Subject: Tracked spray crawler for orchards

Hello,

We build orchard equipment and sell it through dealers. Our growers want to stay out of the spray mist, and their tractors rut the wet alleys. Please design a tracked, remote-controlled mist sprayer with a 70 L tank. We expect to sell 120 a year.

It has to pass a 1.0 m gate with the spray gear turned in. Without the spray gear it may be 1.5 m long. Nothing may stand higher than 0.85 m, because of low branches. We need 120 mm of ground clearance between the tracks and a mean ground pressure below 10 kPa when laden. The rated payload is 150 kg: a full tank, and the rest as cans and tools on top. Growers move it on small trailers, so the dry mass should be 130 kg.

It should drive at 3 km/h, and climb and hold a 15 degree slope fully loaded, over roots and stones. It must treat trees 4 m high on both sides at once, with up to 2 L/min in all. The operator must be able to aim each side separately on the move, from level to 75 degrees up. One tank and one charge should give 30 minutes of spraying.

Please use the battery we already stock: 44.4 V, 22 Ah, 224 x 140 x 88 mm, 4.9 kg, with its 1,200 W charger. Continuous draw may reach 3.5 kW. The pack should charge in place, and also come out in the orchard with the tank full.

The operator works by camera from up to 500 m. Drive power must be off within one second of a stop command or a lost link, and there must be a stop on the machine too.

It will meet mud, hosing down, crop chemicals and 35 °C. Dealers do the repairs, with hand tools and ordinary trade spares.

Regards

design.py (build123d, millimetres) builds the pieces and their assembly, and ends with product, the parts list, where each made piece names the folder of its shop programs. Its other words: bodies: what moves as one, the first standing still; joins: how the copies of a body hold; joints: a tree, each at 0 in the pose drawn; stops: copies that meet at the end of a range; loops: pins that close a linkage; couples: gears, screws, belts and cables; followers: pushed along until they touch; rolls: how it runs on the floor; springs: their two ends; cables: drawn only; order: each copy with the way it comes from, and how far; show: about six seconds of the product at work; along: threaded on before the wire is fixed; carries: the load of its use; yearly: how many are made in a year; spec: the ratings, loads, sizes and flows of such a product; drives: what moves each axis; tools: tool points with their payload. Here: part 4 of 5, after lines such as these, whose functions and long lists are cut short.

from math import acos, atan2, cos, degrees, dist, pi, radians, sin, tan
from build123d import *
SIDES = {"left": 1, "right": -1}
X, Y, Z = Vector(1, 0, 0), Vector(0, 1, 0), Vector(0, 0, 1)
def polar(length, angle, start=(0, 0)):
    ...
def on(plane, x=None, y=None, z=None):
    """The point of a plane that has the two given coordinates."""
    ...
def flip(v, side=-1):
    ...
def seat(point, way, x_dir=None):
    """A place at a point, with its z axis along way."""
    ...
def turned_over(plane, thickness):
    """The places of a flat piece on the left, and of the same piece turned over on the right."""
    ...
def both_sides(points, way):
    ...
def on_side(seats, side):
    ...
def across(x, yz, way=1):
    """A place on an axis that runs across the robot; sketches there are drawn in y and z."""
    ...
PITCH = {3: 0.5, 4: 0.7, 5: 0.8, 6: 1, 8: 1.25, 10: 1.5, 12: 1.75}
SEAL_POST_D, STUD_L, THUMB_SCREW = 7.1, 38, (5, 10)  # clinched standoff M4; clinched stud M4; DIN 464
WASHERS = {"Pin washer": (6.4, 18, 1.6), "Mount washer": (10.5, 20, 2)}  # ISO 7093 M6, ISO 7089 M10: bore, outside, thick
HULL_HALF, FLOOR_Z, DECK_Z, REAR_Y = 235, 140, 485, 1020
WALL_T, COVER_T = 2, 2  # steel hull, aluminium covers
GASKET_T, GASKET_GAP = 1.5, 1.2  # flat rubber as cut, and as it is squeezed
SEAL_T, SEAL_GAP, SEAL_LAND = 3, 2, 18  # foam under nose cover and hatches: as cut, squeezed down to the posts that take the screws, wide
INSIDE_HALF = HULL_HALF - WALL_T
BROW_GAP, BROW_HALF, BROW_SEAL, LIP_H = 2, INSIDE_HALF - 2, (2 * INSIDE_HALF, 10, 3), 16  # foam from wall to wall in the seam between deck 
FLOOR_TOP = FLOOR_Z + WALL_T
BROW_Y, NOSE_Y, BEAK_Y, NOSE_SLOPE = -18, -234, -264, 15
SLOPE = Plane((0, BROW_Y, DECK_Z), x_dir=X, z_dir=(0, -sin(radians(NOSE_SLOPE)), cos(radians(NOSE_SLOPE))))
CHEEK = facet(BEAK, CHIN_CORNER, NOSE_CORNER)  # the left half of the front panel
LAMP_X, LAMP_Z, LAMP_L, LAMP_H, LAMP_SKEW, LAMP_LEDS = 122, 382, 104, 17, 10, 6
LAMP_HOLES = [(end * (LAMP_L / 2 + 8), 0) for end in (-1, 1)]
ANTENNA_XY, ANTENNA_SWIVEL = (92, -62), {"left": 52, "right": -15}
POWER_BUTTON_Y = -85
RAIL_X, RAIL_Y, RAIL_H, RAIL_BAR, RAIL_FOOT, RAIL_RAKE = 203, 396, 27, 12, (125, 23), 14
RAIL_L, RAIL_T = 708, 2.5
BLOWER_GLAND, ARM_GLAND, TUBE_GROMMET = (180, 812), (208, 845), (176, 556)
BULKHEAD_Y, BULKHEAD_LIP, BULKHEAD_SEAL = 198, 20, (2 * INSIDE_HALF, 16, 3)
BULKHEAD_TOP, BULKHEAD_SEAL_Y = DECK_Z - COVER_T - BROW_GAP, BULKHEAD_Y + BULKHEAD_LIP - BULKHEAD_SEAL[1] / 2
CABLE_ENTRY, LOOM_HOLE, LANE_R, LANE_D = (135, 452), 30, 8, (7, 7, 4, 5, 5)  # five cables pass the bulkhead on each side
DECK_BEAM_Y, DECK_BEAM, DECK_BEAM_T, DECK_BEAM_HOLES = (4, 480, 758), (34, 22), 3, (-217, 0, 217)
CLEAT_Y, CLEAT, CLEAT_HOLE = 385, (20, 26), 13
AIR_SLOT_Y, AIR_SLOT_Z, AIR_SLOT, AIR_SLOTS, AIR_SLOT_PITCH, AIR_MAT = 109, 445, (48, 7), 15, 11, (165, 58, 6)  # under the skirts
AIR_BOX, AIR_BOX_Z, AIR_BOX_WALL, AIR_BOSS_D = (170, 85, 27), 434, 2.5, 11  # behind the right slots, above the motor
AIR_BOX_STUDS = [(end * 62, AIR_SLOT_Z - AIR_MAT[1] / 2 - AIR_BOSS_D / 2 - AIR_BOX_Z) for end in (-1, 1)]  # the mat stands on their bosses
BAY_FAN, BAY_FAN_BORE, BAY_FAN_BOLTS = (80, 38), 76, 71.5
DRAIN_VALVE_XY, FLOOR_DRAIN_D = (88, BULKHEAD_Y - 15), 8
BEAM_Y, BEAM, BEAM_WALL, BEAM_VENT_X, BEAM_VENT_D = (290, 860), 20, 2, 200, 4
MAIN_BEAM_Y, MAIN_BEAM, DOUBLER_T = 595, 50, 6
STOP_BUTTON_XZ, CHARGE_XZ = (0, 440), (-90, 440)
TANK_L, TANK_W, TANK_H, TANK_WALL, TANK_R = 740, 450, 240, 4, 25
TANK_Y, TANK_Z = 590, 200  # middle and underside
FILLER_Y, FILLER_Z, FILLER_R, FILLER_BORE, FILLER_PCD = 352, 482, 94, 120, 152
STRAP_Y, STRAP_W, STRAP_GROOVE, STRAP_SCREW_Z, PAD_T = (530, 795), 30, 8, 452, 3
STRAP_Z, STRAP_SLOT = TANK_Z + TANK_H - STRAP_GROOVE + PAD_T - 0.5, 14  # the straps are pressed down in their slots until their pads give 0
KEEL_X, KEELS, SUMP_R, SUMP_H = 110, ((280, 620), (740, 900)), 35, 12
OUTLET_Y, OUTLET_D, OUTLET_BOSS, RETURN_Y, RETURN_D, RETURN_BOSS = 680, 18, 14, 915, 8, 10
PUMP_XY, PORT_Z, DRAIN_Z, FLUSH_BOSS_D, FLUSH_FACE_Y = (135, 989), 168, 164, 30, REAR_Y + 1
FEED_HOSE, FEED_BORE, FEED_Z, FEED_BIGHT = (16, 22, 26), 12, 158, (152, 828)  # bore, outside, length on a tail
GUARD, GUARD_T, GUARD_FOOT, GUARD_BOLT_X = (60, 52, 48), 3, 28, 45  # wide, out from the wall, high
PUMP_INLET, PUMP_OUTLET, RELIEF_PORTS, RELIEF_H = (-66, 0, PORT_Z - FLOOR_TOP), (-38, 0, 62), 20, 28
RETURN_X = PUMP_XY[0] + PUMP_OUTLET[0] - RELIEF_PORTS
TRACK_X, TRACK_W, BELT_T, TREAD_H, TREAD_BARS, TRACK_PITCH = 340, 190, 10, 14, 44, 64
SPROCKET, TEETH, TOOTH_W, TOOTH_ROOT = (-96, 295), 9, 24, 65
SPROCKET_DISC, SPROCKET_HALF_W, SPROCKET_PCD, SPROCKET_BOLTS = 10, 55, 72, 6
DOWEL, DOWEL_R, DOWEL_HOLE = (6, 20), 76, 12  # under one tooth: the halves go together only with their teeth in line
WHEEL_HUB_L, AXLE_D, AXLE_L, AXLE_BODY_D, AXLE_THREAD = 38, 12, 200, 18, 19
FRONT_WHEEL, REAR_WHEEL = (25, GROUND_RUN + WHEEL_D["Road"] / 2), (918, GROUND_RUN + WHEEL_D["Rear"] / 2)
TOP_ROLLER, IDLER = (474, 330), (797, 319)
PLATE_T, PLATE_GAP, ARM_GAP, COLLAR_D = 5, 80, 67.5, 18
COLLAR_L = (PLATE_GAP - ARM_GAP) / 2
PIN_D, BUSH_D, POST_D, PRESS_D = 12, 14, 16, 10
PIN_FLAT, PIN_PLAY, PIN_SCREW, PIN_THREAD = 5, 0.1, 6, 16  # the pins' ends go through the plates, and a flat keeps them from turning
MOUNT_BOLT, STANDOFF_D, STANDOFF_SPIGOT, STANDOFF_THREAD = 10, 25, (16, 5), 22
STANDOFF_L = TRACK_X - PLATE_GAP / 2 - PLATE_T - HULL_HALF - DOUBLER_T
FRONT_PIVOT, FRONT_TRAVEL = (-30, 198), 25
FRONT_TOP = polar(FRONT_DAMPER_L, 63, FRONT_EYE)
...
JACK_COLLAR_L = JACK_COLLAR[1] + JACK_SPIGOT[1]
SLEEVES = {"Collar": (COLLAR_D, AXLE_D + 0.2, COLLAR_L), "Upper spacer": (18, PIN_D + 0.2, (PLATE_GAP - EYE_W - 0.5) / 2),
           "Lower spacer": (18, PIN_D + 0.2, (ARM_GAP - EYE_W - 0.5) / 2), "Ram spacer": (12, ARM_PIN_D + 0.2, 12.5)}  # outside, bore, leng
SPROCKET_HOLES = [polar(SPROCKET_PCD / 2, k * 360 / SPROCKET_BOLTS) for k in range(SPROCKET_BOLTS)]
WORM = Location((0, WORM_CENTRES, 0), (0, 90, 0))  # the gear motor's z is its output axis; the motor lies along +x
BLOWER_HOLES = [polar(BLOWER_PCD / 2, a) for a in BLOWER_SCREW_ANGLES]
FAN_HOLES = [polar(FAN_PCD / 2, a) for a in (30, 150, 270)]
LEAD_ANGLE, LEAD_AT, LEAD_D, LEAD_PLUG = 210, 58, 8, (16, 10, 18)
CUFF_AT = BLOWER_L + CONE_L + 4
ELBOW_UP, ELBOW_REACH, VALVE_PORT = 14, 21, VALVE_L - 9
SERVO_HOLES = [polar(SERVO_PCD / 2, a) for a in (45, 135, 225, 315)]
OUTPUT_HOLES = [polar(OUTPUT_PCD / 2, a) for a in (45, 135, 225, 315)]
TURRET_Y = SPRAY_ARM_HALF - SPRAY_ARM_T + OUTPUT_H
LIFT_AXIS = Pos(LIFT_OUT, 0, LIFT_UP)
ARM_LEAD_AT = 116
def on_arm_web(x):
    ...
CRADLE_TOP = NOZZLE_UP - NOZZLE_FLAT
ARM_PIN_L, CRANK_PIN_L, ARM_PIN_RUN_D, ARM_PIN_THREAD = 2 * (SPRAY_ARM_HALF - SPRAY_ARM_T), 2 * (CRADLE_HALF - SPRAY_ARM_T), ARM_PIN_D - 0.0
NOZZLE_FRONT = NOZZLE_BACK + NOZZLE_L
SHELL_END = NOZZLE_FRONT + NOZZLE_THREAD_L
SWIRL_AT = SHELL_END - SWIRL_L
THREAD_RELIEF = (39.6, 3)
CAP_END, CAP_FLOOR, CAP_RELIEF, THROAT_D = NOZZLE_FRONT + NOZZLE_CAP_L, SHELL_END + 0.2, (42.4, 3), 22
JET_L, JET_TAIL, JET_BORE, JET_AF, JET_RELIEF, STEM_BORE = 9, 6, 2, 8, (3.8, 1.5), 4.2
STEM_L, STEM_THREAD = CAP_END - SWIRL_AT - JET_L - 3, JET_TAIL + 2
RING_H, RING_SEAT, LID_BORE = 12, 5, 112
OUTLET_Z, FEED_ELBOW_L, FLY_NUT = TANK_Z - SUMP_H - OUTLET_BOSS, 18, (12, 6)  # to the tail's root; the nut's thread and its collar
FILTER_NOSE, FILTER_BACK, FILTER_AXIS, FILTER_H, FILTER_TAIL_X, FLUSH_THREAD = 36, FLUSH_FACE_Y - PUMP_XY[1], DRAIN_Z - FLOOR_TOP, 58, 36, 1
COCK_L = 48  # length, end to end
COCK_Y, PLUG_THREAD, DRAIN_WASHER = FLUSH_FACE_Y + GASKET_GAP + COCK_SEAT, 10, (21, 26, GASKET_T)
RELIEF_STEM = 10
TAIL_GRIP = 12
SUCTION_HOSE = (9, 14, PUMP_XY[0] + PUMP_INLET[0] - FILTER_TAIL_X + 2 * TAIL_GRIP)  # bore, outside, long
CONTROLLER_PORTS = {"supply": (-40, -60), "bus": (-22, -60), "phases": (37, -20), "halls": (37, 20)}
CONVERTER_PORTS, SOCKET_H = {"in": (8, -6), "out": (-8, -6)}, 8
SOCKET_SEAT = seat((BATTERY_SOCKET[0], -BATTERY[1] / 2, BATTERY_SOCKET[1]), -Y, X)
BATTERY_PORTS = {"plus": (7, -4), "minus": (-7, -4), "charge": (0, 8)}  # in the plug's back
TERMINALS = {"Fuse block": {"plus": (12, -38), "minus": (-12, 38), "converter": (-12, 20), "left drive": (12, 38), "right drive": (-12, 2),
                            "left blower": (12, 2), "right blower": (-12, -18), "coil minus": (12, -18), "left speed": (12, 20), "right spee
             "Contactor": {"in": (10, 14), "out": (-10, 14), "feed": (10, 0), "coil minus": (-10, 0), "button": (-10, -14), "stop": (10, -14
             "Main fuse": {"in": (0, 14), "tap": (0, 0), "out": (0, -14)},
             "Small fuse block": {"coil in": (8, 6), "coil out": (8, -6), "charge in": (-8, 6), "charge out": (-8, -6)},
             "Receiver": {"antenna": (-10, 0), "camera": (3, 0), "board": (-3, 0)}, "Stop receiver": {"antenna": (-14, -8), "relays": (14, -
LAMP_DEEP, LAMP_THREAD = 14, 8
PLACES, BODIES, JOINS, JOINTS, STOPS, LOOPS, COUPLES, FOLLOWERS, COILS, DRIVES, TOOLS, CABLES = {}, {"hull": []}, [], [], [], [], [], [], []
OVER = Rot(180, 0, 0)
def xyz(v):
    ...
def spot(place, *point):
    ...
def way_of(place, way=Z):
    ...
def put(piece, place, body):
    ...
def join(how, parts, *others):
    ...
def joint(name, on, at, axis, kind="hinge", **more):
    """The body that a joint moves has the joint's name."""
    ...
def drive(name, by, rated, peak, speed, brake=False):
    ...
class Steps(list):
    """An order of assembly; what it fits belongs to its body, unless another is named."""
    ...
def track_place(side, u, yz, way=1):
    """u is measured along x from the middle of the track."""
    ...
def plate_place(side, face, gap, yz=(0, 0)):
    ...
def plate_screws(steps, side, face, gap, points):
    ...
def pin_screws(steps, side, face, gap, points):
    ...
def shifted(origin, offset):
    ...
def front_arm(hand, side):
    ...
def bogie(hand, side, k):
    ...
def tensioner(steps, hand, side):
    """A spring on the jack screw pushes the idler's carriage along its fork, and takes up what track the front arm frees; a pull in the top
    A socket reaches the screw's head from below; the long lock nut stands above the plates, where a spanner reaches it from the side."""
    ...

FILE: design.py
def fit_wheels(steps, hand, side, wheels, end, tyres):
    """A wheel goes on the inner or outer end of each axle; its lock nut clamps the wheel's sleeve, the collar and the plate."""
    face = side if end == "outer" else -side
    for name, carrier, kind, centre, shoulder, collar in wheels:
        place = track_place(side, face * (shoulder + collar * COLLAR_L), centre, face)
        if collar:
            steps.fit("Collar", place * Pos(0, 0, -COLLAR_L), travel=70, body=carrier)
        body = joint(f"{hand} {end} {name}", carrier, spot(place, 0, 0, WHEEL_HUB_L / 2), X)
        parts = steps.unit([(f"{kind} tyre", body), (f"{kind} wheel centre", body), (f"{kind} wheel bearings", carrier)], place * Pos(0, 0, WHEEL_HUB_L / 2), travel=70)
        steps.fit("Wheel nut", place * Pos(0, 0, WHEEL_HUB_L), travel=25, body=carrier)
        tyres.append([body, parts[0]])


def module(hull, hand, side, k, tyres):
    """The front (0) or rear (1) suspension module is built up on its inner plate, and bolted to the hull from outside."""
    end = list(MOUNTS)[k]
    tops = [BOGIE_TOPS[k]] + [FRONT_TOP] * (k == 0)
    pins, posts = tops + [BOGIE_PIVOTS[k]] + [FRONT_PIVOT] * (k == 0), POSTS[end] + [JACK_POST] * k
    steps, out = Steps(), X * side
    steps.fit(f"{end} plate", plate_place(side, -side, PLATE_GAP))
    for piece, points in (("Post", POSTS[end]), ("Mount post", MOUNTS[end]), ("Pivot pin", pins)):
        steps.fit(piece, [track_place(side, 0, p) for p in points], out)
    wheels = tensioner(steps, hand, side) if k else []
    plate_screws(steps, side, -side, PLATE_GAP, posts)
    pin_screws(steps, side, -side, PLATE_GAP, pins)
    steps.fit("Upper spacer", [track_place(side, -side * PLATE_GAP / 2, p, side) for p in tops], out, 100)
    for arm, carried in [bogie(hand, side, k)] + ([] if k else [front_arm(hand, side)]):
        steps.group(arm.body, arm, out, 160)
        wheels += carried
    steps.fit("Upper spacer", [track_place(side, side * PLATE_GAP / 2, p, -side) for p in tops], out, 60)
    if k:
        steps.fit("Axle", [track_place(side, 0, p) for p in (TOP_ROLLER, REAR_WHEEL)], out, 80)
        wheels += [("top roller", "hull", "Road", TOP_ROLLER, PLATE_GAP / 2 + PLATE_T, False), ("rear wheel", "hull", "Rear", REAR_WHEEL, PLATE_GAP / 2 + PLATE_T, False)]
    steps.fit(f"{end} plate", plate_place(side, side, PLATE_GAP), out, 80)
    plate_screws(steps, side, side, PLATE_GAP, posts)
    pin_screws(steps, side, side, PLATE_GAP, pins)
    fit_wheels(steps, hand, side, wheels, "inner", tyres)
    hull.group(f"{hand} {end.lower()} module", steps, out, 100)
    seats = [track_place(side, side * (PLATE_GAP / 2 + PLATE_T), p, side) for p in MOUNTS[end]]
    hull.fit("Mount washer", seats, travel=10)
    hull.fit("Mount bolt", [s * Pos(0, 0, WASHERS["Mount washer"][2]) for s in seats], travel=120)
    return wheels


def track_drive(steps, hand, side, wheels, tyres):
    hub_side, out = across(side * HULL_HALF, SPROCKET, side), X * side
    at = lambda z, x=0, y=0: hub_side * Pos(x, y, z)
    sprocket = joint(f"{hand} sprocket", "hull", (side * TRACK_X, *SPROCKET), X)
    gear_motor = across(side * REDUCER_X, SPROCKET)
    rotor = joint(f"{hand} motor", "hull", (gear_motor * WORM).position, Y)
    _, wheel, worm, stator, armature, *_ = steps.unit(["Reducer case", ("Worm wheel", sprocket), ("Worm", rotor), "Motor stator", ("Motor rotor", rotor), "Brake body", ("Brake disc", rotor)],
                                                      gear_motor, [out * -40, Z * 260])
    COUPLES.append({"follows": rotor, "drive": sprocket, "ratio": RATIO, "between": [worm, wheel], "unit": True})
    drive(sprocket, [stator, armature], 66, 130, 620, brake=True)  # 3.4 N m, and 2590 rpm at 44.4 V, through 25 : 1 at 78 %

    output = Steps(sprocket)
    housing = output.fit("Bearing housing", hub_side, body="hull")
    inner, outer = output.unit(["Bearing inner ring", ("Bearing outer ring", "hull")], at(BEARING_AT))
    output.fit("Circlip", at(HUB_AT), body="hull")
    join("press", output.fit("Drive shaft", hub_side, -out, 140), inner)
    join("press", output.fit("Shaft seal", at(HOUSING_L) * OVER, out, 70, "hull"), housing)
    output.fit("Key", [hub_side * seat((SHAFT_D / 2 - KEY_SEAT, 0, z), X, Z) for z in KEYS_AT], travel=10)
    steps.group(f"{hand} output", output, out, 110)
    steps.fit("Housing screw", [at(HOUSING_FLANGE[1], *p) for p in REDUCER_BOLTS])
    steps.fit("Sprocket hub", hub_side, travel=70, body=sprocket)
    steps.fit("Shaft cap", at(HUB_END), body=sprocket)
    steps.fit("Shaft screw", at(HUB_END + SHAFT_CAP[1]), body=sprocket)
    inner_half, outer_half = (track_place(side, 0, SPROCKET) * turn for turn in (OVER, Rot())[::side])
    halves = [steps.fit("Sprocket half", inner_half, out, 100, sprocket)]
    join("press", steps.fit("Sprocket dowel", inner_half * Pos(DOWEL_R, 0, -DOWEL[1] / 2), out, 30, sprocket), halves[0])
    halves.append(steps.fit("Sprocket half", outer_half, out, 100, sprocket))
    steps.fit("Clamp ring", at(SPROCKET_AT + SPROCKET_DISC), body=sprocket)
    steps.fit("Sprocket screw", [at(SPROCKET_AT + SPROCKET_DISC + CLAMP_RING_T, *p) for p in SPROCKET_HOLES], body=sprocket)
    track = put("Track", track_place(side, 0, (0, 0)), "hull")
    steps.append({"put": [track], "in_place": "wound"})  # an endless belt: with the idler backed off it is pushed on from the side, the sprocket's halves lying in its loop
    fit_wheels(steps, hand, side, wheels, "outer", tyres)
    COUPLES.extend({"follows": body, "drive": sprocket, "between": [tyre, halves[1]], "belt": track} for body, tyre in tyres)


def blower_place(side):
    return seat((side * BLOWER_X, BLOWER_Y, BLOWER_Z), Y, -X)


def elbow_place(side):
    return seat((side * BLOWER_X, BLOWER_Y - VALVE_PORT, BLOWER_Z + VALVE_UP + VALVE_AF / 2), Z, (*polar(1, side * ELBOW_SWING - 90), 0))


def hose_end(steps, place):
    cuff = steps.fit("Hose cuff", place)
    join("clamp", steps.fit("Hose clip", place * Pos(0, 0, 5) * Rot(0, 0, 180)), cuff)
    return cuff


def blower(hand, side):
    steps, place = Steps(), blower_place(side)
    at = lambda z, x=0, y=0: place * Pos(x, y, z)
    body = steps.fit(f"{hand.title()} blower body", place)
    join("glue", steps.fit("Valve socket", at(0, 0, VALVE_UP), -Y), body)
    fan = joint(f"{hand} fan", "hull", place.position, Y)
    drive(fan, steps.unit(["Fan motor", ("Fan rotor", fan)], place, -Y, 120), 0.2, 0.4, 120000)  # its lead is potted in the body's hole against the air; the potting isn't drawn
    steps.fit("Fan screw", [at(BLOWER_L, *p) for p in FAN_HOLES], travel=70)
    outward = flip((*polar(1, LEAD_ANGLE), 0), side)
    steps.fit("Blower plug", place * seat(outward * (BLOWER_D / 2) + Z * LEAD_AT, outward, Z))
    steps.fit("Needle valve", at(0, 0, VALVE_UP) * Rot(0, 180, 0))
    steps.unit(["Elbow", "Elbow collar"], elbow_place(side))
    cone = steps.fit("Outlet cone", at(BLOWER_L) * OVER, Y, 60)
    steps.fit("Tapping screw", [at(BLOWER_L + SHELL_T, *p) for p in BLOWER_HOLES], travel=16)
    steps.fit("Intake dome", place, -Y, 70)
    saddle = Steps()
    saddle.clinch(5, saddle.fit("Saddle", place), on_side(SADDLE_SCREWS, side), COVER_T + WALL_T)
    steps.group(f"{hand} saddle", saddle, -Y, 40)
    steps.fit("Tapping screw", [at(-SHELL_T - WALL_T * (p[1] < 1), *p) * OVER for p in BLOWER_HOLES], travel=16)
    join("press", hose_end(steps, at(CUFF_AT)), cone)
    return steps


def arm_frames(side):
    """Turret, arm, cradle and nozzle, each in the one before."""
    turret = Pos(side * PAN_XY[0], PAN_XY[1], SHELF_Z - BRACKET_T + OUTPUT_H) * Rot(0, 0, 90 - side * PAN_OUT)
    arm = turret * LIFT_AXIS * Rot(0, -LIFT, 0)
    cradle = arm * Pos(SPRAY_ARM_L, 0, 0) * Rot(0, LIFT - NOZZLE_ELEVATION, 0)
    return turret, arm, cradle, cradle * seat((0, 0, NOZZLE_UP), X, Y)


def pin_place(frame, point, y=0, way=1):
    return frame * seat((point[0], way * y, point[1]), Y * way, X)


def cheek_screws(steps, piece, frame, points, half):
    steps.fit(piece, [pin_place(frame, p, half, way) for way in (-1, 1) for p in points], travel=15)


def spray_arm(steps, hand, side):
    turret, arm, cradle, nozzle = arm_frames(side)
    pivot, case = way_of(arm, -Y), Pos(side * PAN_XY[0], PAN_XY[1], SHELF_Z - BRACKET_T)
    pan = joint(f"{hand} pan", "hull", turret.position, Z * -side, range=[a - PAN_OUT for a in PAN_RANGE])  # turned inward, the two arms can meet: the controller keeps them apart
    lift = joint(f"{hand} lift", pan, arm.position, pivot, range=[a - LIFT for a in LIFT_RANGE])
    tilt = joint(f"{hand} tilt", lift, cradle.position, pivot, range=list(TILT_RANGE))
    ram_place = arm * seat((RAM_FOOT[0], 0, RAM_FOOT[1]), (RAM_HEAD[0] - RAM_FOOT[0], 0, RAM_HEAD[1] - RAM_FOOT[1]), Y)
    ram_body = joint(f"{hand} ram", lift, ram_place.position, pivot)
    ram_rod = joint(f"{hand} ram rod", ram_body, ram_place.position, way_of(ram_place), "slide", range=[-RAM_STROKE[0], RAM_STROKE[1]])
    LOOPS.append({"between": [ram_rod, tilt], "at": xyz(pin_place(arm, RAM_HEAD).position), "axis": xyz(pivot)})

    ram = Steps(lift)
    drive(tilt, ram.unit([("Ram body", ram_body), ("Ram rod", ram_rod)], ram_place), 2, 3, 30)  # 100 N on the crank, 150 N stalled
    ram.fit("Crank pin", pin_place(arm, RAM_HEAD), body=tilt)
    ram.fit("Arm pin", pin_place(arm, RAM_FOOT))
    ram.fit("Ram spacer", [pin_place(arm, RAM_FOOT, ARM_PIN_L / 2 - SLEEVES["Ram spacer"][2], way) for way in (-1, 1)], travel=20)

    head = Steps(tilt)
    seat_name = head.fit("Nozzle cradle", cradle)
    shell = head.fit("Nozzle shell", nozzle, way_of(cradle))
    head.fit("Screw M4x8", [cradle * Pos(x, 0, CRADLE_TOP - SPRAY_ARM_T) * OVER for x in NOZZLE_SCREWS], travel=15)
    insert, swirl = Steps(tilt), nozzle * Pos(0, 0, SWIRL_AT)
    core = insert.fit("Swirl core", swirl)
    join("glue", insert.fit("Jet stem", swirl), core)
    insert.fit("Tube fitting", swirl * OVER, travel=10)
    insert.fit("Jet", swirl * Pos(0, 0, STEM_L), travel=10)
    head.group(f"{hand} swirl insert", insert, way_of(nozzle), 40)
    cap = head.fit("Nozzle cap", nozzle, travel=70)
    join("press", hose_end(head, nozzle * Pos(0, 0, NOZZLE_BACK) * Rot(0, 180, 0)), shell)
    join("press", head.fit("Cradle bush", [pin_place(cradle, (0, 0), CRADLE_HALF, way) for way in (-1, 1)], travel=10), seat_name)
    head.fit("Arm pin", pin_place(cradle, (0, 0)), travel=50, body=lift)
    head.group(ram_body, ram, way_of(arm, -Z), 40)
    cheek_screws(head, "Screw M4x10", cradle, [CRANK], CRADLE_HALF)
    TOOLS.append({"on": cap, "at": xyz(spot(nozzle, 0, 0, CAP_END)), "payload_kg": 0.4})  # the hose and the thrust of the air

    boom, face = Steps(lift), SPRAY_ARM_HALF - SPRAY_ARM_T
    boom.fit("Spray arm", arm)
    boom.fit("Small grommet", arm * on_arm_web(ARM_LEAD_AT), travel=10)
    lift_parts = boom.unit(["Actuator case", ("Actuator output", pan, pin_place(turret * LIFT_AXIS, (0, 0), face))], pin_place(arm, (0, 0), face), [pivot * 6.5, way_of(arm, -Z) * 70])
    boom.fit("Screw M3x8", [pin_place(arm, p, SPRAY_ARM_HALF) for p in SERVO_HOLES], travel=12)
    boom.fit("Arm pin", pin_place(arm, COVER_PIN), way_of(arm, -Z))
    boom.group(tilt, head, way_of(arm, X), 160)
    cheek_screws(boom, "Screw M4x10", arm, [(SPRAY_ARM_L, 0)], SPRAY_ARM_HALF)
    boom.fit("Arm cover", arm, way_of(arm, -Z), 60)
    cheek_screws(boom, "Screw M4x12", arm, [RAM_FOOT, COVER_PIN], SPRAY_ARM_HALF + COVER_T)
    drive(lift, lift_parts, 5, 12, 60, brake=True)

    steps.fit("Tail bracket", Pos(side * PAN_XY[0], PAN_XY[1], SHELF_Z), Y)
    steps.fit("Screw M6x12", on_side(BRACKET_SCREWS, side), travel=16)
    drive(pan, steps.unit(["Actuator case", ("Actuator output", pan, turret * Pos(0, 0, -OUTPUT_H))], case, -Z, 60), 5, 12, 60, brake=True)
    steps.fit("Screw M3x8", [case * Pos(*p, BRACKET_T) for p in SERVO_HOLES], travel=12)
    steps.fit("Turret", turret, body=pan)
    steps.fit("Screw M4x10", [turret * Pos(*p, TURRET_T) for p in OUTPUT_HOLES], travel=14, body=pan)
    steps.group(lift, boom, Z, 80)
    steps.fit("Screw M4x10", [pin_place(turret * LIFT_AXIS, p, TURRET_Y + TURRET_T) for p in OUTPUT_HOLES], travel=14, body=pan)


def panel_fitting(steps, parts, nut, place, panel, then=None):
    """A button, socket, gland or antenna goes through a panel, and its nut on from behind."""
    steps.unit(parts, place, travel=55)
    steps.fit(nut, place * Pos(0, 0, -panel) * OVER, travel=46, then=then)


def welded_hull(steps):
    floor = steps.fit("Floor", Location())
    steps.clinch(4, floor, CHIN_SCREWS, COVER_T + WALL_T)
    for size, seats, stack in ((4, DOOR_SCREWS, COVER_T + GASKET_GAP), (5, STERN_SCREWS, COVER_T), (6, BRACKET_SCREWS, BRACKET_T), (6, GUARD_SCREWS, GUARD_T)):
        steps.clinch(size, floor, seats, stack + WALL_T, then=X * 2 * HULL_HALF)
    partition = Steps()
    bulkhead = partition.fit("Bulkhead", Location())
    partition.clinch(5, bulkhead, BULKHEAD_SCREWS, COVER_T + BROW_GAP + WALL_T)
    partition.clinch(5, bulkhead, SHELF_SCREWS, COVER_T + WALL_T)
    steps.group("bulkhead", partition, Z, 60)
    walls = []
    for hand, side in SIDES.items():
        wall = Steps()
        walls.append(wall.fit(f"{hand.title()} side", Location()))
        wall.clinch(4, walls[-1], on_side(CHEEK_SCREWS, side), COVER_T + WALL_T, then=X * -side * 60)
        wall.seal_posts(walls[-1], on_side(NOSE_SCREWS, side), then=X * -side * 60)
        if side == SIDES["right"]:
            join("press", wall.fit("Air box stud", AIR_STUDS, X * side, STUD_L + 5), walls[-1])
        for end, mounts in MOUNTS.items():
            plate = wall.fit(f"{end} doubler", across(side * HULL_HALF - DOUBLER_T * (side < 0), (0, 0)), X * side)
            join("weld", plate, walls[-1])  # plug and fillet welds
            join("weld", wall.fit("Standoff", [across(side * (HULL_HALF + DOUBLER_T), p, side) for p in mounts], travel=10), plate)  # all round, in a jig
        steps.group(f"{hand} side", wall, X * side, 60)
    beams = steps.fit("Cross member", [Pos(0, y, TANK_Z - PAD_T - BEAM / 2) for y in BEAM_Y], Z, 320)
    beams.append(steps.fit("Main beam", Pos(0, MAIN_BEAM_Y, TANK_Z - PAD_T - MAIN_BEAM / 2), Z, 360))
    join("weld", [floor, bulkhead, *beams], *walls)
    join("weld", bulkhead, floor)
    steps.fit("Cable entry", CABLE_ENTRIES, travel=10)
    steps.fit("Small grommet", both_sides([(PAN_XY[0], REAR_Y, PAN_LEAD_Z)], Y), travel=10)
    for beam, y in zip(beams, (*BEAM_Y, MAIN_BEAM_Y)):
        join("glue", steps.fit("Tank pad", Pos(0, y, TANK_Z - PAD_T), travel=320), beam)


def floor_units(steps):
    for side, place in zip(SIDES.values(), FLOOR_UNITS["Drive controller"]):
        steps.fit("Drive controller", Pos(*place, FLOOR_TOP), X * -side, 20, then=Z * 360)
    steps.fit("Converter", Pos(*CONVERTER_XY, FLOOR_TOP), Z, 360)
    steps.fit("Screw M4x10", FLOOR_SCREWS["Drive controller"] + FLOOR_SCREWS["Converter"], travel=14)
    steps.fit("Drain valve", both_sides([(*DRAIN_VALVE_XY, FLOOR_TOP)], Z), travel=15)


def drain(steps):
    """The filter is screwed to the floor, and its flush port stands through the rear wall; the cock seals on the port's own face."""
    unit = Steps()
    strainer = unit.fit("Suction filter", Pos(0, PUMP_XY[1], FLOOR_TOP))
    for side in SIDES.values():
        place = seat((side * (FILTER_TAIL_X - TAIL_GRIP), PUMP_XY[1], PORT_Z), X * side, Z)
        hose = unit.fit("Suction hose", place)
        join("press", hose, strainer)  # stretched over the barbs of the tail, which aren't drawn
        for z in (2, SUCTION_HOSE[2] - 9):
            join("clamp", unit.fit("Ear clip", place * Pos(0, 0, z), travel=70), hose)  # the outer one is pinched only once the pump is on
    steps.group("filter", unit, [Y * -30, Z * 360])
    steps.fit("Screw M4x10", FLOOR_SCREWS["Suction filter"], travel=14)
    astern, place, outlet = lambda y: seat((0, y, DRAIN_Z), Y), Pos(0, COCK_Y, DRAIN_Z) * Rot(0, 0, 90), COCK_Y + COCK_L / 2
    steps.fit("Drain washer", astern(FLUSH_FACE_Y), travel=10)
    parts = steps.unit(["Drain cock", ("Drain cock handle", "drain cock", place * Rot(0, 0, -90))], place, Y, 20)
    joint("drain cock", "hull", place.position, Z, range=[0, 90], holds_by=parts)  # shut as drawn
    steps.fit("Drain guard", Location(), Y, 60)
    steps.fit("Screw M6x12", GUARD_SCREWS, travel=16)
    steps.fit("Drain washer", astern(outlet), travel=20)
    steps.fit("Drain plug", astern(outlet + GASKET_GAP), travel=25)


ELBOW_TAIL = seat((FEED_ELBOW_L, OUTLET_Y, FEED_Z), X, Y)
FILTER_FACE = seat((0, PUMP_XY[1] - FILTER_NOSE, DRAIN_Z), -Y, X)
UNION_TAIL = FILTER_FACE * Pos(0, 0, FLY_NUT[1])


def feed_hose_end(steps, place, tail):
    """The hose is stretched over the barbs of a tail, which aren't drawn"""
    hose = steps.fit("Feed hose", place)
    join("press", hose, tail)
    join("clamp", steps.fit("Feed clip", place * Pos(0, 0, 8)), hose)


def feed_union(steps):
    """Both ends of the feed hose are clipped on at the bench. While the tank is lowered, a cord draws the union under the cross member to the door, where a hand screws it to the filter."""
    end, aside = Steps(), X * 110
    feed_hose_end(end, UNION_TAIL, end.fit("Feed union", FILTER_FACE))
    steps.group("feed union", end, [Y * -14, aside, Y * 58, Z * 90, -aside, Y * 80])


def pump_place(side):
    return Pos(side * PUMP_XY[0], PUMP_XY[1], FLOOR_TOP) * Rot(0, 0, 90 - 90 * side)


def pumps(steps):
    """Each goes in by the service door, over the filter and onto its hose; its relief valve follows."""
    off = TAIL_GRIP + 2
    for k, side in enumerate(SIDES.values()):
        pump = steps.fit("Pump", pump_place(side), [X * side * off, Z * 76, X * -side * (PUMP_XY[0] + off), Y * 120])
        join("press", f"Suction hose-{k + 1}", pump)
    steps.fit("Screw M4x10", FLOOR_SCREWS["Pump"], travel=14)
    for k, side in enumerate(SIDES.values()):
        join("press", steps.fit("Relief valve", pump_place(side) * Pos(*PUMP_OUTLET), [Z * 25, Y * 80]), f"Pump-{k + 1}")  # the push-in outlet grips its stem


def cleat(steps, name, place, way, travel):
    parts = Steps()
    parts.clinch(5, parts.fit("Cleat", place), [place * s for s in CLEAT_SEATS], WALL_T)
    steps.group(name, parts, way, travel)


def bridge(steps):
    frame = Steps()
    tube = frame.fit("Bridge tube", Pos(0, SPROCKET[0], SPROCKET[1] - BRIDGE_DROP))
    join("weld", frame.fit("Bridge plate", [across(side * BRIDGE_HALF - BRIDGE_T * (side < 0), SPROCKET) for side in SIDES.values()], Z), tube)
    steps.group("bridge", frame, Z, 300)
    steps.fit("Plate screw", both_sides([(BRIDGE_HALF, *shifted(SPROCKET, p)) for p in REDUCER_BOLTS], -X), travel=25)


def power_tray(steps):
    """The tray is screwed down from above, so it comes out with the tank in place."""
    for hand, side in SIDES.items():
        cleat(steps, f"{hand} tray cleat", Pos(side * TRAY_SCREW_X, BULKHEAD_Y, TRAY_Z) * Rot(0, 0, -90), Z, 290)
    steps.fit("Screw M5x10", TRAY_CLEAT_SCREWS, travel=2 * BULKHEAD_LIP)
    tray = Steps()
    sheet = tray.fit("Tray", Location())
    tray.clinch(5, sheet, BATTERY_SCREWS, 2 * COVER_T + WALL_T, then=Y * -300)
    tray.clinch(4, sheet, UNIT_SCREWS, 2 * WALL_T)
    join("press", tray.fit("Board standoff", BOARD_POSTS, -Z, 12), sheet)
    tray.fit("Large grommet", [Pos(*p, TRAY_TOP) for p in TRAY_GROMMETS], travel=10)
    steps.group("tray", tray, Z, 260)
    steps.fit("Screw M4x8", TRAY_NOSE_SCREWS, travel=14)
    steps.fit("Screw M5x10", TRAY_SCREWS, travel=14)
    for name, (place, _) in TRAY_UNITS.items():
        steps.fit(name, Pos(*place, TRAY_TOP), travel=250)
    steps.fit("Screw M4x8", UNIT_SCREWS, travel=14)
    steps.fit("Control board", Pos(*BOARD_XY, TRAY_Z + BOARD_LIFT), travel=250)
    steps.fit("Screw M3x8", [s * Pos(0, 0, BOARD_LIFT + BOARD_T) for s in BOARD_POSTS], travel=10)
    shelf = Steps()
    board = shelf.fit("Battery shelf", Location())
    shelf.clinch(5, board, BAR_SCREWS, BATTERY_BAR[1] + COVER_T)
    join("glue", shelf.fit("Battery pad", seat((0, BULKHEAD_Y - COVER_T, BATTERY_Z + SHELF_BACK / 2 + COVER_T), -Y, X)), board)
    join("glue", shelf.fit("Pack sensor", Pos(0, BATTERY_Y, BATTERY_Z - COVER_T) * OVER, travel=20), board)
    steps.group("battery shelf", shelf, [Y * -10, Z * 160])
    steps.fit("Screw M5x10", SHELF_SCREWS, travel=14)
    steps.fit("Battery strap", Pos(0, BATTERY_Y, BATTERY_Z), travel=140)
    steps.fit("Screw M5x10", BATTERY_SCREWS, travel=14)


def bay_air(steps):
    """The fan draws air in under the right skirt, and blows it over pack and motors to the left one. The intake's mat comes out once two thumb nuts are off."""
    mats = {hand: across(side * INSIDE_HALF, (AIR_SLOT_Y, AIR_SLOT_Z), -side) for hand, side in SIDES.items()}
    join("glue", steps.fit("Air mat", mats["left"], travel=10), "Left side-1")  # by its rim
    box, face = Steps(), AIR_BOX_PLACE * Pos(0, 0, AIR_BOX[2])
    box.fit("Air box", AIR_BOX_PLACE)
    box.unit(["Bay fan", ("Bay fan rotor", joint("bay fan", "hull", face.position, X))], face)
    box.fit("Screw M4x10", [face * Pos(*p, -AIR_BOX_WALL) * OVER for p in BAY_FAN_HOLES])
    box.fit("Air mat", mats["right"], -X, 10)
    steps.group("air box", box, [X * (STUD_L + 2), Y * -30, Z * 110])
    steps.fit("Thumb nut", [face * Pos(*p) for p in AIR_BOX_STUDS], travel=15)

def battery(steps):
    """The pack goes in and out with the deck on: down through the open nose, and back along its shelf."""
    place = Pos(0, BATTERY_Y, BATTERY_Z)
    pack = steps.fit("Battery", place, -Y, BULKHEAD_Y - BROW_Y, then=Z * 140)
    steps.fit("Battery bar", seat((0, BATTERY_FACE, 0), -Y, X), travel=100, then=Z * 170)
    steps.fit("Thumb screw", BAR_SCREWS, travel=100, then=Z * 170)
    join("press", steps.fit("Battery plug", place * SOCKET_SEAT, travel=100, then=Z * 100), pack)  # its contacts grip


def return_place(side):
    return seat((side * RETURN_X, RETURN_Y, TANK_Z + TANK_H + RETURN_BOSS), Z, Y)


def liquid_tank(steps):
    tank, filler = Steps(), Pos(0, FILLER_Y, FILLER_Z)
    shell = tank.fit("Tank", Pos(0, TANK_Y, TANK_Z))
    join("weld", tank.fit("Outlet boss", Pos(0, OUTLET_Y, TANK_Z - SUMP_H) * OVER), shell)  # spin welded, as the next two
    join("weld", tank.fit("Return boss", both_sides([(RETURN_X, RETURN_Y, TANK_Z + TANK_H)], Z)), shell)
    feed_hose_end(tank, ELBOW_TAIL, tank.fit("Outlet elbow", Pos(0, OUTLET_Y, OUTLET_Z), -Z))
    for side in SIDES.values():
        tank.unit(["Elbow", "Elbow collar"], return_place(side))
    tank.fit("Filler ring", filler)
    tank.fit("Filler screw", [filler * Pos(*p, RING_SEAT) for p in FILLER_SCREWS], travel=25)
    for x, y in FILLER_SCREWS:
        tank.fit("Filler nut", filler * Pos(x, y, -TANK_WALL) * OVER, [Z * -12, Vector(-x, -y, 0), Z * 50])
    tank.fit("Strainer basket", filler, travel=130)
    tank.fit("Filler lid", filler)
    steps.group("tank", tank, Z, 360)
    for k, y in enumerate(STRAP_Y):
        strap = Steps()
        band = strap.fit("Tank strap", Pos(0, y, STRAP_Z))
        strap.clinch(5, band, STRAP_SCREWS[k::len(STRAP_Y)], 2 * WALL_T)
        join("glue", strap.fit("Tank pad", Pos(0, y, STRAP_Z - PAD_T), -Z), band)
        steps.group(f"tank strap {k + 1}", strap, Z, 70)
    steps.fit("Screw M5x10", STRAP_SCREWS, travel=14)


def deck_supports(steps):
    for k, y in enumerate(DECK_BEAM_Y):
        beam = Steps()
        channel = beam.fit("Deck beam", Pos(0, y, DECK_Z - COVER_T))
        beam.clinch(5, channel, HANGER_SCREWS[y], WALL_T + DECK_BEAM_T)
        if BEAM_SCREWS[y]:
            beam.clinch(5, channel, BEAM_SCREWS[y], COVER_T + DECK_BEAM_T)
        steps.group(f"deck beam {k + 1}", beam, Z, 60)
    for hand, side in SIDES.items():
        cleat(steps, f"{hand} deck cleat", Pos(side * INSIDE_HALF, CLEAT_Y, DECK_Z - COVER_T) * Rot(0, 0, 90 + 90 * side), Z, 60)
    steps.fit("Screw M5x10", sum(HANGER_SCREWS.values(), []), travel=14)
    join("glue", steps.fit("Bulkhead seal", Pos(0, BULKHEAD_SEAL_Y, BULKHEAD_TOP)), "Bulkhead-1")


def deck(steps):
    top = Steps()
    sheet = top.fit("Deck", Location())
    top.clinch(5, sheet, RAIL_SCREWS, RAIL_T + COVER_T)
    join("glue", top.fit("Brow seal", seat((0, BROW_Y + BROW_GAP / 2, DECK_Z - LIP_H + 1 + BROW_SEAL[1] / 2), -Y, X)), sheet)
    top.fit("Small grommet", both_sides([(*TUBE_GROMMET, DECK_Z)], Z), travel=10)
    for place in both_sides([(*p, DECK_Z) for p in (BLOWER_GLAND, ARM_GLAND)], Z):
        panel_fitting(top, ["Gland"], "Gland nut", place, COVER_T)
    for hand, side in SIDES.items():
        top.fit("Deck rail", Pos(side * RAIL_X, RAIL_Y, DECK_Z) * Rot(0, 0, 90 - 90 * side))
        top.fit("Screw M5x10", on_side(RAIL_SCREWS, side), travel=14)
        top.group(f"{hand} blower", blower(hand, side), Z, 60)
    top.fit("Tapping screw", PEDESTAL_SCREWS, travel=16)
    top.fit("Screw M5x10", SADDLE_SCREWS, travel=12)
    steps.group("deck", top, Z, 80)
    steps.fit("Screw M5x10", DECK_SCREWS, travel=14)


def front_panel(steps):
    """It stays on in service. Its laps at sides and chin are bedded in a bead of silicone, which isn't drawn"""
    front, lens = Steps(), seat((0, POCKET_BACK_Y, CAMERA_Z), -Y, X)
    panel = front.fit("Front panel", Location())
    for side in SIDES.values():
        place = Location(lamp_plane(side).offset(-COVER_T))
        front.unit(["Lamp", "Lamp lens"], place, -way_of(place), 20)
        front.fit("Screw M3x8", [place * Pos(*p, COVER_T) for p in LAMP_HOLES], travel=12)
    join("glue", front.fit("Camera pocket", Location(), Y), panel)
    front.fit("Camera", lens, Y, 25)
    front.fit("Screw M3x8", [lens * Pos(x, 0, 3) for x in CAMERA_HOLES], travel=70)
    steps.group("front panel", front, flip(CHEEK.z_dir, 0).normalized(), 160)
    steps.fit("Screw M4x8", CHEEK_SCREWS + CHIN_SCREWS, travel=12)


def nose_cover(steps):
    """It lies on foam. With eight screws out it lifts straight up, hatches and all, and is laid on the deck, for which its three leads are long enough."""
    for hand, place in zip(SIDES, turned_over(SEAL_RUNS["Side seal"][0], SEAL_T)):
        join("glue", steps.fit("Side seal", place, SLOPE.z_dir), f"{hand.title()} side-1")
    cover = Steps()
    sheet = cover.fit("Nose cover", Location())
    cover.seal_posts(sheet, HATCH_SCREWS + LIP_SCREWS)
    for side, place in zip(SIDES.values(), turned_over(SEAL_RUNS["Lip seal"][0], SEAL_T)):
        join("glue", cover.fit("Lip seal", place, flip(CHEEK.z_dir, side)), sheet)
    panel_fitting(cover, ["Power button"], "Button nut", seat(on(SLOPE, x=0, y=POWER_BUTTON_Y), SLOPE.z_dir), COVER_T)
    for hand, foot, gasket, lid in zip(SIDES, ANTENNA_SEATS, turned_over(SLOPE, SEAL_T), turned_over(SLOPE.offset(SEAL_GAP), COVER_T)):
        cover.fit("Hatch gasket", gasket, SLOPE.z_dir)
        hatch = Steps()
        hatch.fit("Hatch", lid)
        socket = seat(foot.position, SLOPE.z_dir, X) * Rot(0, 0, -ANTENNA_SWIVEL[hand])
        panel_fitting(hatch, ["Antenna base"], "Antenna nut", socket, COVER_T)
        hatch.fit("Antenna whip", socket)
        cover.group(f"{hand} hatch", hatch, SLOPE.z_dir, 30)
    cover.fit("Screw M4x8", HATCH_SCREWS, travel=12)
    steps.group("nose cover", cover, Z, 90)
    steps.fit("Screw M4x8", NOSE_SCREWS + LIP_SCREWS, travel=12)


def stern(steps):
    for (x, z), parts in ((STOP_BUTTON_XZ, ["Stop button", "Stop button head"]), (CHARGE_XZ, ["Charge socket"])):
        panel_fitting(steps, parts, "Panel nut", seat((x, REAR_Y, z), Y), WALL_T, then=Z * 100)
    steps.fit("Door gasket", seat((0, REAR_Y + GASKET_T, 0), -Y, X), Y)
    steps.fit("Service door", seat((0, REAR_Y + GASKET_GAP + COVER_T, 0), -Y, X), Y)
    steps.fit("Screw M4x8", DOOR_SCREWS, travel=12)


def whole_robot():
    steps, tyres = Steps(), {hand: [] for hand in SIDES}
    welded_hull(steps)
    wheels = {hand: module(steps, hand, side, 0, tyres[hand]) + module(steps, hand, side, 1, tyres[hand]) for hand, side in SIDES.items()}
    floor_units(steps)
    for hand, side in SIDES.items():
        track_drive(steps, hand, side, wheels[hand], tyres[hand])
    bridge(steps)
    power_tray(steps)
    bay_air(steps)
    drain(steps)
    liquid_tank(steps)
    feed_union(steps)
    pumps(steps)
    stern(steps)
    deck_supports(steps)
    deck(steps)
    front_panel(steps)
    battery(steps)
    nose_cover(steps)
    for hand, side in SIDES.items():
        spray_arm(steps, hand, side)
    return steps


ORDER = whole_robot()


# ================================================================ cables and hoses
# A cable tie behind each grommet takes the pull off its cables; the ties aren't drawn
BEND, TUBE_BEND = 3.3, 3.1  # diameters
WINDING_R, WINDING_TURNS, WINDING_PITCH, WINDING_START = 15, 3, 18, -16  # the liquid tube's slack in the air hose, from the cuff's end
WINDING_LEAD_R, WINDING_LEAD_RISES = 13, (22, 10)  # its way out to the hose's wall


def rounded(d, *corners, body="hull", bend=BEND):
    """Points and directions along straight runs, with a bend at each corner."""
    corners = [Vector(c) for c in corners]
    ways, through = [(b - a).normalized() for a, b in zip(corners, corners[1:])], []
    for corner, before, after in zip(corners[1:], ways, ways[1:]):
        back = bend * d * tan(radians(before.get_angle(after)) / 2)
        through += [(corner - before * back, before), (corner + after * back, after)]
    return [[body, xyz(p), xyz(way)] for p, way in [(corners[0], ways[0]), *through, (corners[-1], ways[-1])]]


def cable(d, colour, *corners, body="hull", then=(), bend=BEND):
    CABLES.append({"d": d, "finish": colour, "through": rounded(d, *corners, body=body, bend=bend) + list(then)})


def over(a, b, z):
    """Straight up or down from a to a height, across, and straight to b."""
    return [a, (a[0], a[1], z), (b[0], b[1], z), b]


def winding(start, end):
    """Corners, six to a turn, of a tube that leaves a hose's axis, winds along its wall and comes back to the axis."""
    axis, (first, second) = Plane(start, x_dir=(end - start).cross(Z), z_dir=end - start), WINDING_LEAD_RISES
    steps = [(0, WINDING_START), (WINDING_LEAD_R, first), (WINDING_R, second), *[(WINDING_R, WINDING_PITCH / 6)] * 6 * WINDING_TURNS, (WINDING_LEAD_R, second)]
    return [axis.from_local_coords((*polar(r, 60 * k), sum(rise for _, rise in steps[:k + 1]))) for k, (r, _) in enumerate(steps)] + [end]


def terminal(unit, name):
    (x, y), (_, _, high) = TRAY_UNITS[unit]
    return (*shifted((x, y), TERMINALS[unit][name]), TRAY_TOP + high + SOCKET_H)


def plug(name):
    return (*shifted(BOARD_XY, PLUGS[name]), TRAY_Z + BOARD_LIFT + BOARD_T)


def from_battery(name, end):
    """From the pack's plug forward, and down to a terminal."""
    start = spot(PLACES["Battery plug"][0], *BATTERY_PORTS[name], BATTERY_PLUG[2])
    return [start, start - Y * 45, (end[0], end[1], LOOM_Z - 10), end]


def controller_port(name, side):
    x, y = shifted(CONTROLLER_XY, CONTROLLER_PORTS[name])
    return (side * x, y, FLOOR_TOP + CONTROLLER[2] + SOCKET_H)


def converter_port(name):
    return (*shifted(CONVERTER_XY, CONVERTER_PORTS[name]), FLOOR_TOP + CONVERTER[2] + SOCKET_H)


def aside(start, side):
    """From a terminal up, and across under the pack's way to the room beside it."""
    x, y, _ = start
    return [start, (x, y, LOOM_Z)] + [(side * LOOM_X, y, LOOM_Z)] * (LOOM_X - side * x > 20)


def through_bulkhead(start, lane, side):
    """From a terminal up beside the pack, and through its own hole in a cable entry."""
    x, _, z = spot(on_side(CABLE_ENTRIES, side)[0], *LANES[lane])
    return [*aside(start, side), (x, BATTERY_Y - 50, z), (x, BULKHEAD_Y + 30, z)]


def to_nose_cover(start, side, foot, deep):
    """To a fitting in the cover, in a bight that lets the cover be lifted off."""
    under = spot(foot, 0, 0, -deep - 35)
    return [*aside(start, side), (side * LOOM_X, -165, 385), (under.X, -165, 410), under, spot(foot, 0, 0, -deep)]


def power_wiring():
    cable(7, "red rubber", *from_battery("plus", terminal("Main fuse", "in")))
    cable(7, "red rubber", *over(terminal("Main fuse", "out"), terminal("Contactor", "in"), LOOM_Z))
    cable(7, "red rubber", *over(terminal("Contactor", "out"), terminal("Fuse block", "plus"), LOOM_Z))
    cable(7, "black rubber", *from_battery("minus", terminal("Fuse block", "minus")))
    cable(2.5, "red rubber", *over(terminal("Main fuse", "tap"), terminal("Small fuse block", "coil in"), 296))
    cable(2.5, "red rubber", *over(terminal("Small fuse block", "coil out"), terminal("Contactor", "feed"), 326))
    cable(2.5, "black rubber", *over(terminal("Contactor", "coil minus"), terminal("Fuse block", "coil minus"), 326))
    cable(5, "yellow rubber", *over(terminal("Stop receiver", "relays"), terminal("Contactor", "radio"), 330))
    cable(7, "black rubber", *from_battery("charge", terminal("Small fuse block", "charge in")))
    cable(5, "black rubber", *over(terminal("Fuse block", "converter"), converter_port("in"), 310))
    cable(5, "black rubber", *over(converter_port("out"), plug("supply"), 300))
    lead = spot(PLACES["Bay fan"][0], -BAY_FAN[0] / 2, -10, BAY_FAN[1] - 6)
    cable(3, "black rubber", *aside(plug("fan"), SIDES["right"]), (-LOOM_X, 0, lead.Z), lead - Y * 30, lead)
    cable(4, "black rubber", *to_nose_cover(terminal("Contactor", "button"), SIDES["left"], PLACES["Power button"][0], 20))
    for unit, side in (("Stop receiver", SIDES["left"]), ("Receiver", SIDES["right"])):
        cable(2.5, "black rubber", *to_nose_cover(terminal(unit, "antenna"), side, on_side(ANTENNA_SEATS, side)[0], 9))
    x, z = STOP_BUTTON_XZ
    under_beams = [(TANK_W / 2 - TANK_R, y, CABLE_ENTRY[1] - 1) for y in (DECK_BEAM_Y[1] - 60, DECK_BEAM_Y[2] + 120)]
    cable(7, "yellow rubber", *through_bulkhead(terminal("Contactor", "stop"), 0, 1), *under_beams, (190, REAR_Y - 36, z + 35), (x, REAR_Y - 36, z + 35), (x, REAR_Y - 36, z + 11))
    cable(4, "yellow rubber", *over(terminal("Contactor", "run"), plug("stop"), LOOM_Z))
    x, z = CHARGE_XZ
    cable(7, "black rubber", *through_bulkhead(terminal("Small fuse block", "charge out"), 0, -1), *map(flip, under_beams), (-170, REAR_Y - 56, 462), (x, REAR_Y - 52, z), (x, REAR_Y - 24, z))
    cable(3, "grey rubber", *over(plug("receiver"), terminal("Receiver", "board"), 290))
    cable(3, "grey rubber", *over(plug("pack sensor"), (0, BATTERY_Y, BATTERY_Z - COVER_T - PACK_SENSOR[2]), 300))
    x, y, z = terminal("Receiver", "camera")
    cable(3, "grey rubber", (x, y, z), (x, y, CAMERA_Z), (0, POCKET_BACK_Y + 45, CAMERA_Z), (0, POCKET_BACK_Y + 20, CAMERA_Z))


def drive_wiring(hand, side):
    hole, motor_z = TRAY_GROMMETS[-1], SPROCKET[1] + WORM_CENTRES
    cable(3, "grey rubber", *over(plug(f"{hand} blower"), terminal("Fuse block", f"{hand} speed"), 296 + 4 * side))
    for d, colour, start, (x, y), name in ((7, "black rubber", terminal("Fuse block", f"{hand} drive"), (hole[0] - 3, hole[1] + 4), "supply"),
                                           (4, "grey rubber", plug(f"{hand} drive"), (hole[0] + 7, hole[1]), "bus")):
        end = controller_port(name, side)
        cable(d, colour, *over(start, (side * x, y, TRAY_Z - 4), 306 + 2 * d), then=[["hull", xyz(end), xyz(-Z)]])
    for d, name in ((9, "phases"), (5, "halls")):
        x, y, z = controller_port(name, side)
        cable(d, "black rubber", (x, y, z), (x, y, motor_z - MOTOR_SQUARE / 2))
    x, y, z = brake = (side * REDUCER_X, SPROCKET[0] + MOTOR_START + MOTOR_L + BRAKE_L / 2 - 12, motor_z + BRAKE_D / 2)
    cable(4, "black rubber", *aside(plug(f"{hand} brake"), side), (side * LOOM_X, 20, z + 20), (side * LOOM_X, y, z + 20), (x, y, z + 20), brake)
    lamp, (x, y, z) = lamp_plane(side), plug(f"{hand} lamp")
    cable(4, "black rubber", (x, y, z), (x, y, LOOM_Z - 20), (side * LAMP_X, -150, LOOM_Z - 10), lamp.from_local_coords((0, 0, -45)), lamp.from_local_coords((0, 0, -COVER_T - LAMP_DEEP)))


def spray_wiring(hand, side):
    s, fan, (turret, arm, cradle, nozzle) = lambda *p: flip(p, side), blower_place(side), arm_frames(side)
    lift, tilt, low = f"{hand} lift", f"{hand} tilt", TANK_Z + TANK_H + 7
    at = lambda body, frame, point, way: [body, xyz(spot(frame, *point)), xyz(way_of(frame, Vector(way).normalized()))]

    bend, contacts, motor = (spot(fan, *s(*polar(r, LEAD_ANGLE), LEAD_AT)) for r in (BLOWER_D / 2 + LEAD_PLUG[2] + 32, (BLOWER_D + LEAD_PLUG[2]) / 2, FAN_MOTOR_D / 2))
    cable(7, "black rubber", *through_bulkhead(terminal("Fuse block", f"{hand} blower"), 1, side), s(*BLOWER_GLAND, low), s(*BLOWER_GLAND, DECK_Z + 49), s(234, 745, DECK_Z + 44), bend, contacts)
    cable(7, "black rubber", contacts, motor)
    x, y = PUMP_XY
    cable(4, "black rubber", *through_bulkhead(plug(f"{hand} pump"), 2, side), s(x + 42, y, 452), s(x + 42, y, PORT_Z + 20))
    x, y = PAN_XY
    cable(5, "black rubber", *through_bulkhead(plug(f"{hand} pan"), 3, side), s(x, REAR_Y - 50, 452), s(x, REAR_Y - 50, PAN_LEAD_Z), s(x, y, PAN_LEAD_Z), s(x, y, SHELF_Z - BRACKET_T - SERVO_L))
    web = on_arm_web(ARM_LEAD_AT)
    inside = rounded(5, *[spot(arm, *p) for p in (spot(web, 6, 0, 25), spot(web, -3.6, 0, -14), (SERVO_D / 2, 0, 5))], body=lift)
    cable(5, "black rubber", *through_bulkhead(plug(f"{hand} arm"), 4, side), s(*ARM_GLAND, low + 8), s(*ARM_GLAND, DECK_Z + 46), s(195, 890, DECK_Z + 46), s(150, 895, DECK_Z + 5), s(80, 905, DECK_Z + 5),
          s(80, 955, DECK_Z + 5), s(150, 985, DECK_Z + 5), then=inside)  # the bight on the deck is its slack for pan and lift
    cable(3, "black rubber", *[spot(arm, *p) for p in ((SERVO_D / 2 - 0.5, -6, -4), (74, -6, -4), (74, -6, -16))], body=lift)

    x, y = PUMP_XY
    elbow = elbow_place(side)
    port, back = FLOOR_TOP + PUMP_OUTLET[2] + RELIEF_H - RELIEF_STEM, spot(return_place(side), ELBOW_REACH, 0, ELBOW_UP)
    cable(6, "white plastic", s(RETURN_X, y, port), s(RETURN_X, y, back.Z), back)
    cable(6, "white plastic", s(x + PUMP_OUTLET[0], y, port), s(x + PUMP_OUTLET[0], y, low), s(*TUBE_GROMMET, low), s(*TUBE_GROMMET, DECK_Z + 8),
          then=[at("hull", elbow, (66, 0, -66), (0, 0, 1)), at("hull", elbow, (ELBOW_REACH, 0, ELBOW_UP), (-1, 0, 0))])
    hose = [at("hull", fan, (0, 0, CUFF_AT + CUFF_L), Z), at("hull", fan, (-side * 8, -7, CUFF_AT + 130), (-side * 0.1, 0.04, 1)), at(tilt, nozzle, (0, 0, NOZZLE_BACK - CUFF_L), Z)]
    CABLES.append({"d": HOSE_D, "finish": "black rubber", "through": hose})  # a corrugated stretch hose, 300 to 600 long as the arm moves; drawn smooth
    cuff, middle, onward = Vector(hose[0][1]), Vector(hose[1][1]), Vector(hose[1][2])
    cable(4, "white plastic", *[spot(fan, 0, y, z) for y, z in ((VALVE_UP, 10), (VALVE_UP, 28), (60, 56), (38, 84), (38, 112), (0, 142))], *winding(cuff, middle), middle + onward * 5, bend=TUBE_BEND,
          then=[hose[-1], at(tilt, nozzle, (0, 0, SWIRL_AT - 2), Z)])  # the liquid's tube, pushed into the fitting on the jet stem; its coils spread along the hose and open as that stretches; drawn gathered


power_wiring()
cable(FEED_HOSE[1], "black rubber", spot(ELBOW_TAIL, 0, 0, FEED_HOSE[2]), (FEED_BIGHT[0], OUTLET_Y, FEED_Z), (*FEED_BIGHT, FEED_Z), (0, FEED_BIGHT[1], DRAIN_Z),
      spot(UNION_TAIL, 0, 0, FEED_HOSE[2]))  # the feed hose between its two ends; its bight under the tank gives 150 of slack
for robot_hand, robot_side in SIDES.items():
    drive_wiring(robot_hand, robot_side)
    spray_wiring(robot_hand, robot_side)


# ================================================================ pieces
HULL_BLUE, ORANGE, GREY, BLACK, TYRE_BLUE = "#23308f paint", "#d9792b paint", "#70757d paint", "black plastic", "#2c3f73 rubber"


def made(material, finish, *names, **more):
    return {name: {"folder": name.lower().replace(" ", "_"), "material": material, "finish": finish, **more} for name in names}


def sold(name, parts):
    """A bought unit: each part with its material, finish, grams and threads."""
    return {part: {"bought": name, "material": material, "finish": finish, "grams": grams, **({"threads": threads} if threads else {})} for part, (material, finish, grams, *threads) in parts.items()}


def thread(male, d, pitch, start, end):
    return {"male": male, "d": d, "pitch": pitch, "from": xyz(start), "to": xyz(end)}


def tapped(d, points, z0, z1):
    return [thread(False, d, PITCH[d], (*p, z0), (*p, z1)) for p in points]


def along_z(male, d, pitch, z0, z1):
    return thread(male, d, pitch, (0, 0, z0), (0, 0, z1))


BUTTON_SCREWS = {f"Screw M{d}x{length}": (d, length) for d, length in ((3, 8), (4, 8), (4, 10), (4, 12), (5, 10), (6, 12))} | {"Fan screw": (4, 25), "Filler screw": (4, 16), "Plate screw": (8, 20), "Pin screw": (PIN_SCREW, 16)}
CAP_SCREWS = {"Housing screw": (8, 25), "Shaft screw": (8, 20), "Sprocket screw": (6, 35), "Mount bolt": (MOUNT_BOLT, 110)}
PANEL_NUTS = {"Antenna nut": (8, 0.75, 10, 2), "Button nut": (12, 1, 14, 2), "Gland nut": (16, 1.5, 19, 2.8), "Panel nut": (22, 1.5, 27, 3)}  # thread, pitch, across flats, thick
BUSHES = {"Pivot bush": (PIN_D, BUSH_D, 9, 20), "Cradle bush": (ARM_PIN_D, ARM_BUSH_D, 5.5, 15)}
WHEEL_GRAMS = {"Road": (230, 130), "Bogie": (160, 90), "Rear": (440, 380)}
GEAR_MOTOR = "brushless gear motor 48 V 1000 W 2800 rpm, with Hall sensors, 24 V 4 N m spring brake and size 50 worm reducer 25 : 1"

PIECES = {
    **made("structural steel S355", HULL_BLUE, "Left side", "Right side", "Floor", "Front doubler", "Rear doubler", "Bridge plate", "Drain guard"),
    **made("steel DC01", HULL_BLUE, "Bulkhead", "Saddle"),
    **made("aluminium 5052-H32", HULL_BLUE, "Deck", "Nose cover", "Front panel", "Hatch", "Service door"),
    **made("mild steel S235", HULL_BLUE, "Cross member", "Main beam", "Bridge tube"),
    **made("galvanised steel DX51D", "zinc steel", "Tank strap", "Cleat"),
    **made("aluminium 5052-H32", "aluminium", "Tray", "Deck beam", "Battery shelf", "Battery strap", "Battery bar"),
    **made("stainless steel 304", "stainless steel", "Deck rail"),
    **made("rubber EPDM", "black rubber", "Door gasket", "Tank pad"),
    **made("foam", "black rubber", "Battery pad", "Brow seal", "Bulkhead seal", "Hatch gasket", "Lip seal", "Side seal"),  # closed-cell EPDM
    **made("HDPE", "white plastic", "Tank"),
    **made("ASA", BLACK, "Camera pocket", "Air box", "Left blower body", "Right blower body"),
    **made("aluminium 6061-T6", ORANGE, "Front plate", "Rear plate", "Front arm", "Bogie arm", "Rocker"),
    **made("structural steel S355", HULL_BLUE, "Standoff", threads=[along_z(False, MOUNT_BOLT, PITCH[MOUNT_BOLT], STANDOFF_L, STANDOFF_L - STANDOFF_THREAD)]),
    **made("aluminium 6061-T6", "black anodised aluminium", "Post", "Arm post", "Mount post"),
    **made("free-cutting steel 11SMnPb30", "blackened steel", "Jack post", threads=[thread(False, JACK_D, PITCH[JACK_D], (-JACK_FLAT, 0, 0), (JACK_POST_D / 2, 0, 0))]),
    **made("free-cutting steel 11SMnPb30", "blackened steel", "Collar", "Shaft cap"),
    **made("stainless steel 303", "stainless steel", "Stop pin", "Arm pin", "Crank pin"),
    **made("stainless steel 303", "stainless steel", "Jack collar", threads=[along_z(False, JACK_D, PITCH[JACK_D], 0, JACK_COLLAR_L)]),
    **made("alloy steel 42CrMo4", "nickel", "Pivot pin", "Tie pin", "Damper pin"),  # bar bought quenched and tempered, 30 HRC
    **made("alloy steel 42CrMo4", "blackened steel", "Axle", "Front axle", "Idler axle"),
    **made("acetal (POM)", BLACK, "Upper spacer", "Lower spacer", "Ram spacer", "Sprocket half"),
    **made("spring steel", "#c0202a paint", "Front spring"),
    **made("spring steel", "#171a30 paint", "Bogie spring", "Idler spring"),
    **made("steel C45", "blackened steel", "Drive shaft", "Sprocket hub"),
    **made("mild steel S235", "black paint", "Clamp ring"),
    **made("aluminium 6061-T6", "black anodised aluminium", "Bearing housing", "Idler carriage"),
    **made("aluminium 1050-H14", "polished aluminium", "Intake dome"),
    **made("aluminium 1050-H14", "black paint", "Outlet cone"),
    **made("structural steel S355", GREY, "Tail bracket", "Turret"),
    **made("aluminium 5052-H32", GREY, "Spray arm", "Arm cover", "Nozzle cradle"),
    **made("aluminium 6061-T6", "aluminium", "Nozzle shell", threads=[along_z(True, *NOZZLE_THREAD, NOZZLE_FRONT + THREAD_RELIEF[1], SHELL_END)]),
    **made("aluminium 6061-T6", "aluminium", "Nozzle cap", threads=[along_z(False, *NOZZLE_THREAD, NOZZLE_FRONT, SHELL_END)]),
    **made("resin", BLACK, "Swirl core"),
    **made("stainless steel 303", "stainless steel", "Jet stem", threads=[along_z(False, JET_D, PITCH[JET_D], 0, STEM_THREAD), along_z(False, JET_D, PITCH[JET_D], STEM_L, STEM_L - STEM_THREAD)]),
    **made("brass C360", "brass", "Jet", threads=[along_z(True, JET_D, PITCH[JET_D], -JET_RELIEF[1], -JET_TAIL)]),
    **made("FR4", "green plastic", "Control board"),

    **sold(f"endless rubber track {TRACK_W} x {TRACK_PITCH} x {TREAD_BARS}, aramid cords", {"Track": ("rubber", "#221d22 rubber", 9000)}),
    **sold(GEAR_MOTOR, {"Reducer case": ("aluminium", "#3d5a86 paint", 1700, *tapped(8, REDUCER_BOLTS, REDUCER_W / 2, REDUCER_W / 2 - 16), *tapped(8, REDUCER_BOLTS, -REDUCER_W / 2, 16 - REDUCER_W / 2)),
                        "Worm wheel": ("bronze", "bronze", 1150), "Worm": ("steel", "bright steel", 650), "Motor stator": ("steel", "black paint", 3000),
                        "Motor rotor": ("steel", "bright steel", 1200), "Brake body": ("steel", "zinc steel", 850), "Brake disc": ("steel", "blackened steel", 120)}),
    **sold("brushless motor controller 48 V 30 A, 60 A peak, with a limit on the battery's current, Hall inputs, enable input, RS-485", {"Drive controller": ("aluminium", "aluminium", 900, *tapped(4, FOOT_HOLES["Drive controller"], 0, 10))}),
    **sold("DC-DC converter 36 to 60 V in, 24 V 12.5 A out, sealed", {"Converter": ("aluminium", "aluminium", 350, *tapped(4, FOOT_HOLES["Converter"], 0, 10))}),
    **sold("lithium-ion battery pack 44.4 V 22 Ah, 18650 cells for 6 C, with 150 A protection board, thermistors, grip and socket", {"Battery": ("PVC", "#1f5fb0 plastic", 4900)}),
    **sold("battery plug, keyed and latching, touch-proof, two poles of 150 A and two of 30 A", {"Battery plug": ("PA6", "yellow plastic", 60)}),
    **sold("surface temperature sensor, NTC 10 kohm in an aluminium block 20 x 12 x 6, sealed, with lead", {"Pack sensor": ("aluminium", "aluminium", 4)}),
    **sold("radio stop receiver 2.4 GHz, 12 to 60 V, 1 km, PL d: two stop relays that open on its hand transmitter's stop button or after 0.5 s without signal, and a start relay", {"Stop receiver": ("ABS", "yellow plastic", 70)}),
    **sold("fuse block 58 V 150 A with minus bar and two free terminals, five fuses 10 to 50 A", {"Fuse block": ("PA6", BLACK, 140)}),
    **sold("holder for two blade fuses 58 V, 2 A and 30 A", {"Small fuse block": ("PA6", BLACK, 30)}),
    **sold("sealed contactor 150 A, 48 V coil, with precharge and an auxiliary contact", {"Contactor": ("PA6", BLACK, 230)}),
    **sold("bolt-down fuse 125 A 58 V in its holder", {"Main fuse": ("PA6", BLACK, 45)}),
    **sold("radio receiver 2.4 GHz with video link, 5 V, serial output, 1 km", {"Receiver": ("ABS", BLACK, 15)}),
    **sold("sealed camera 5 V, 120 degrees", {"Camera": ("ABS", BLACK, 35, *tapped(3, [(x, 0) for x in CAMERA_HOLES], 0, -7))}),
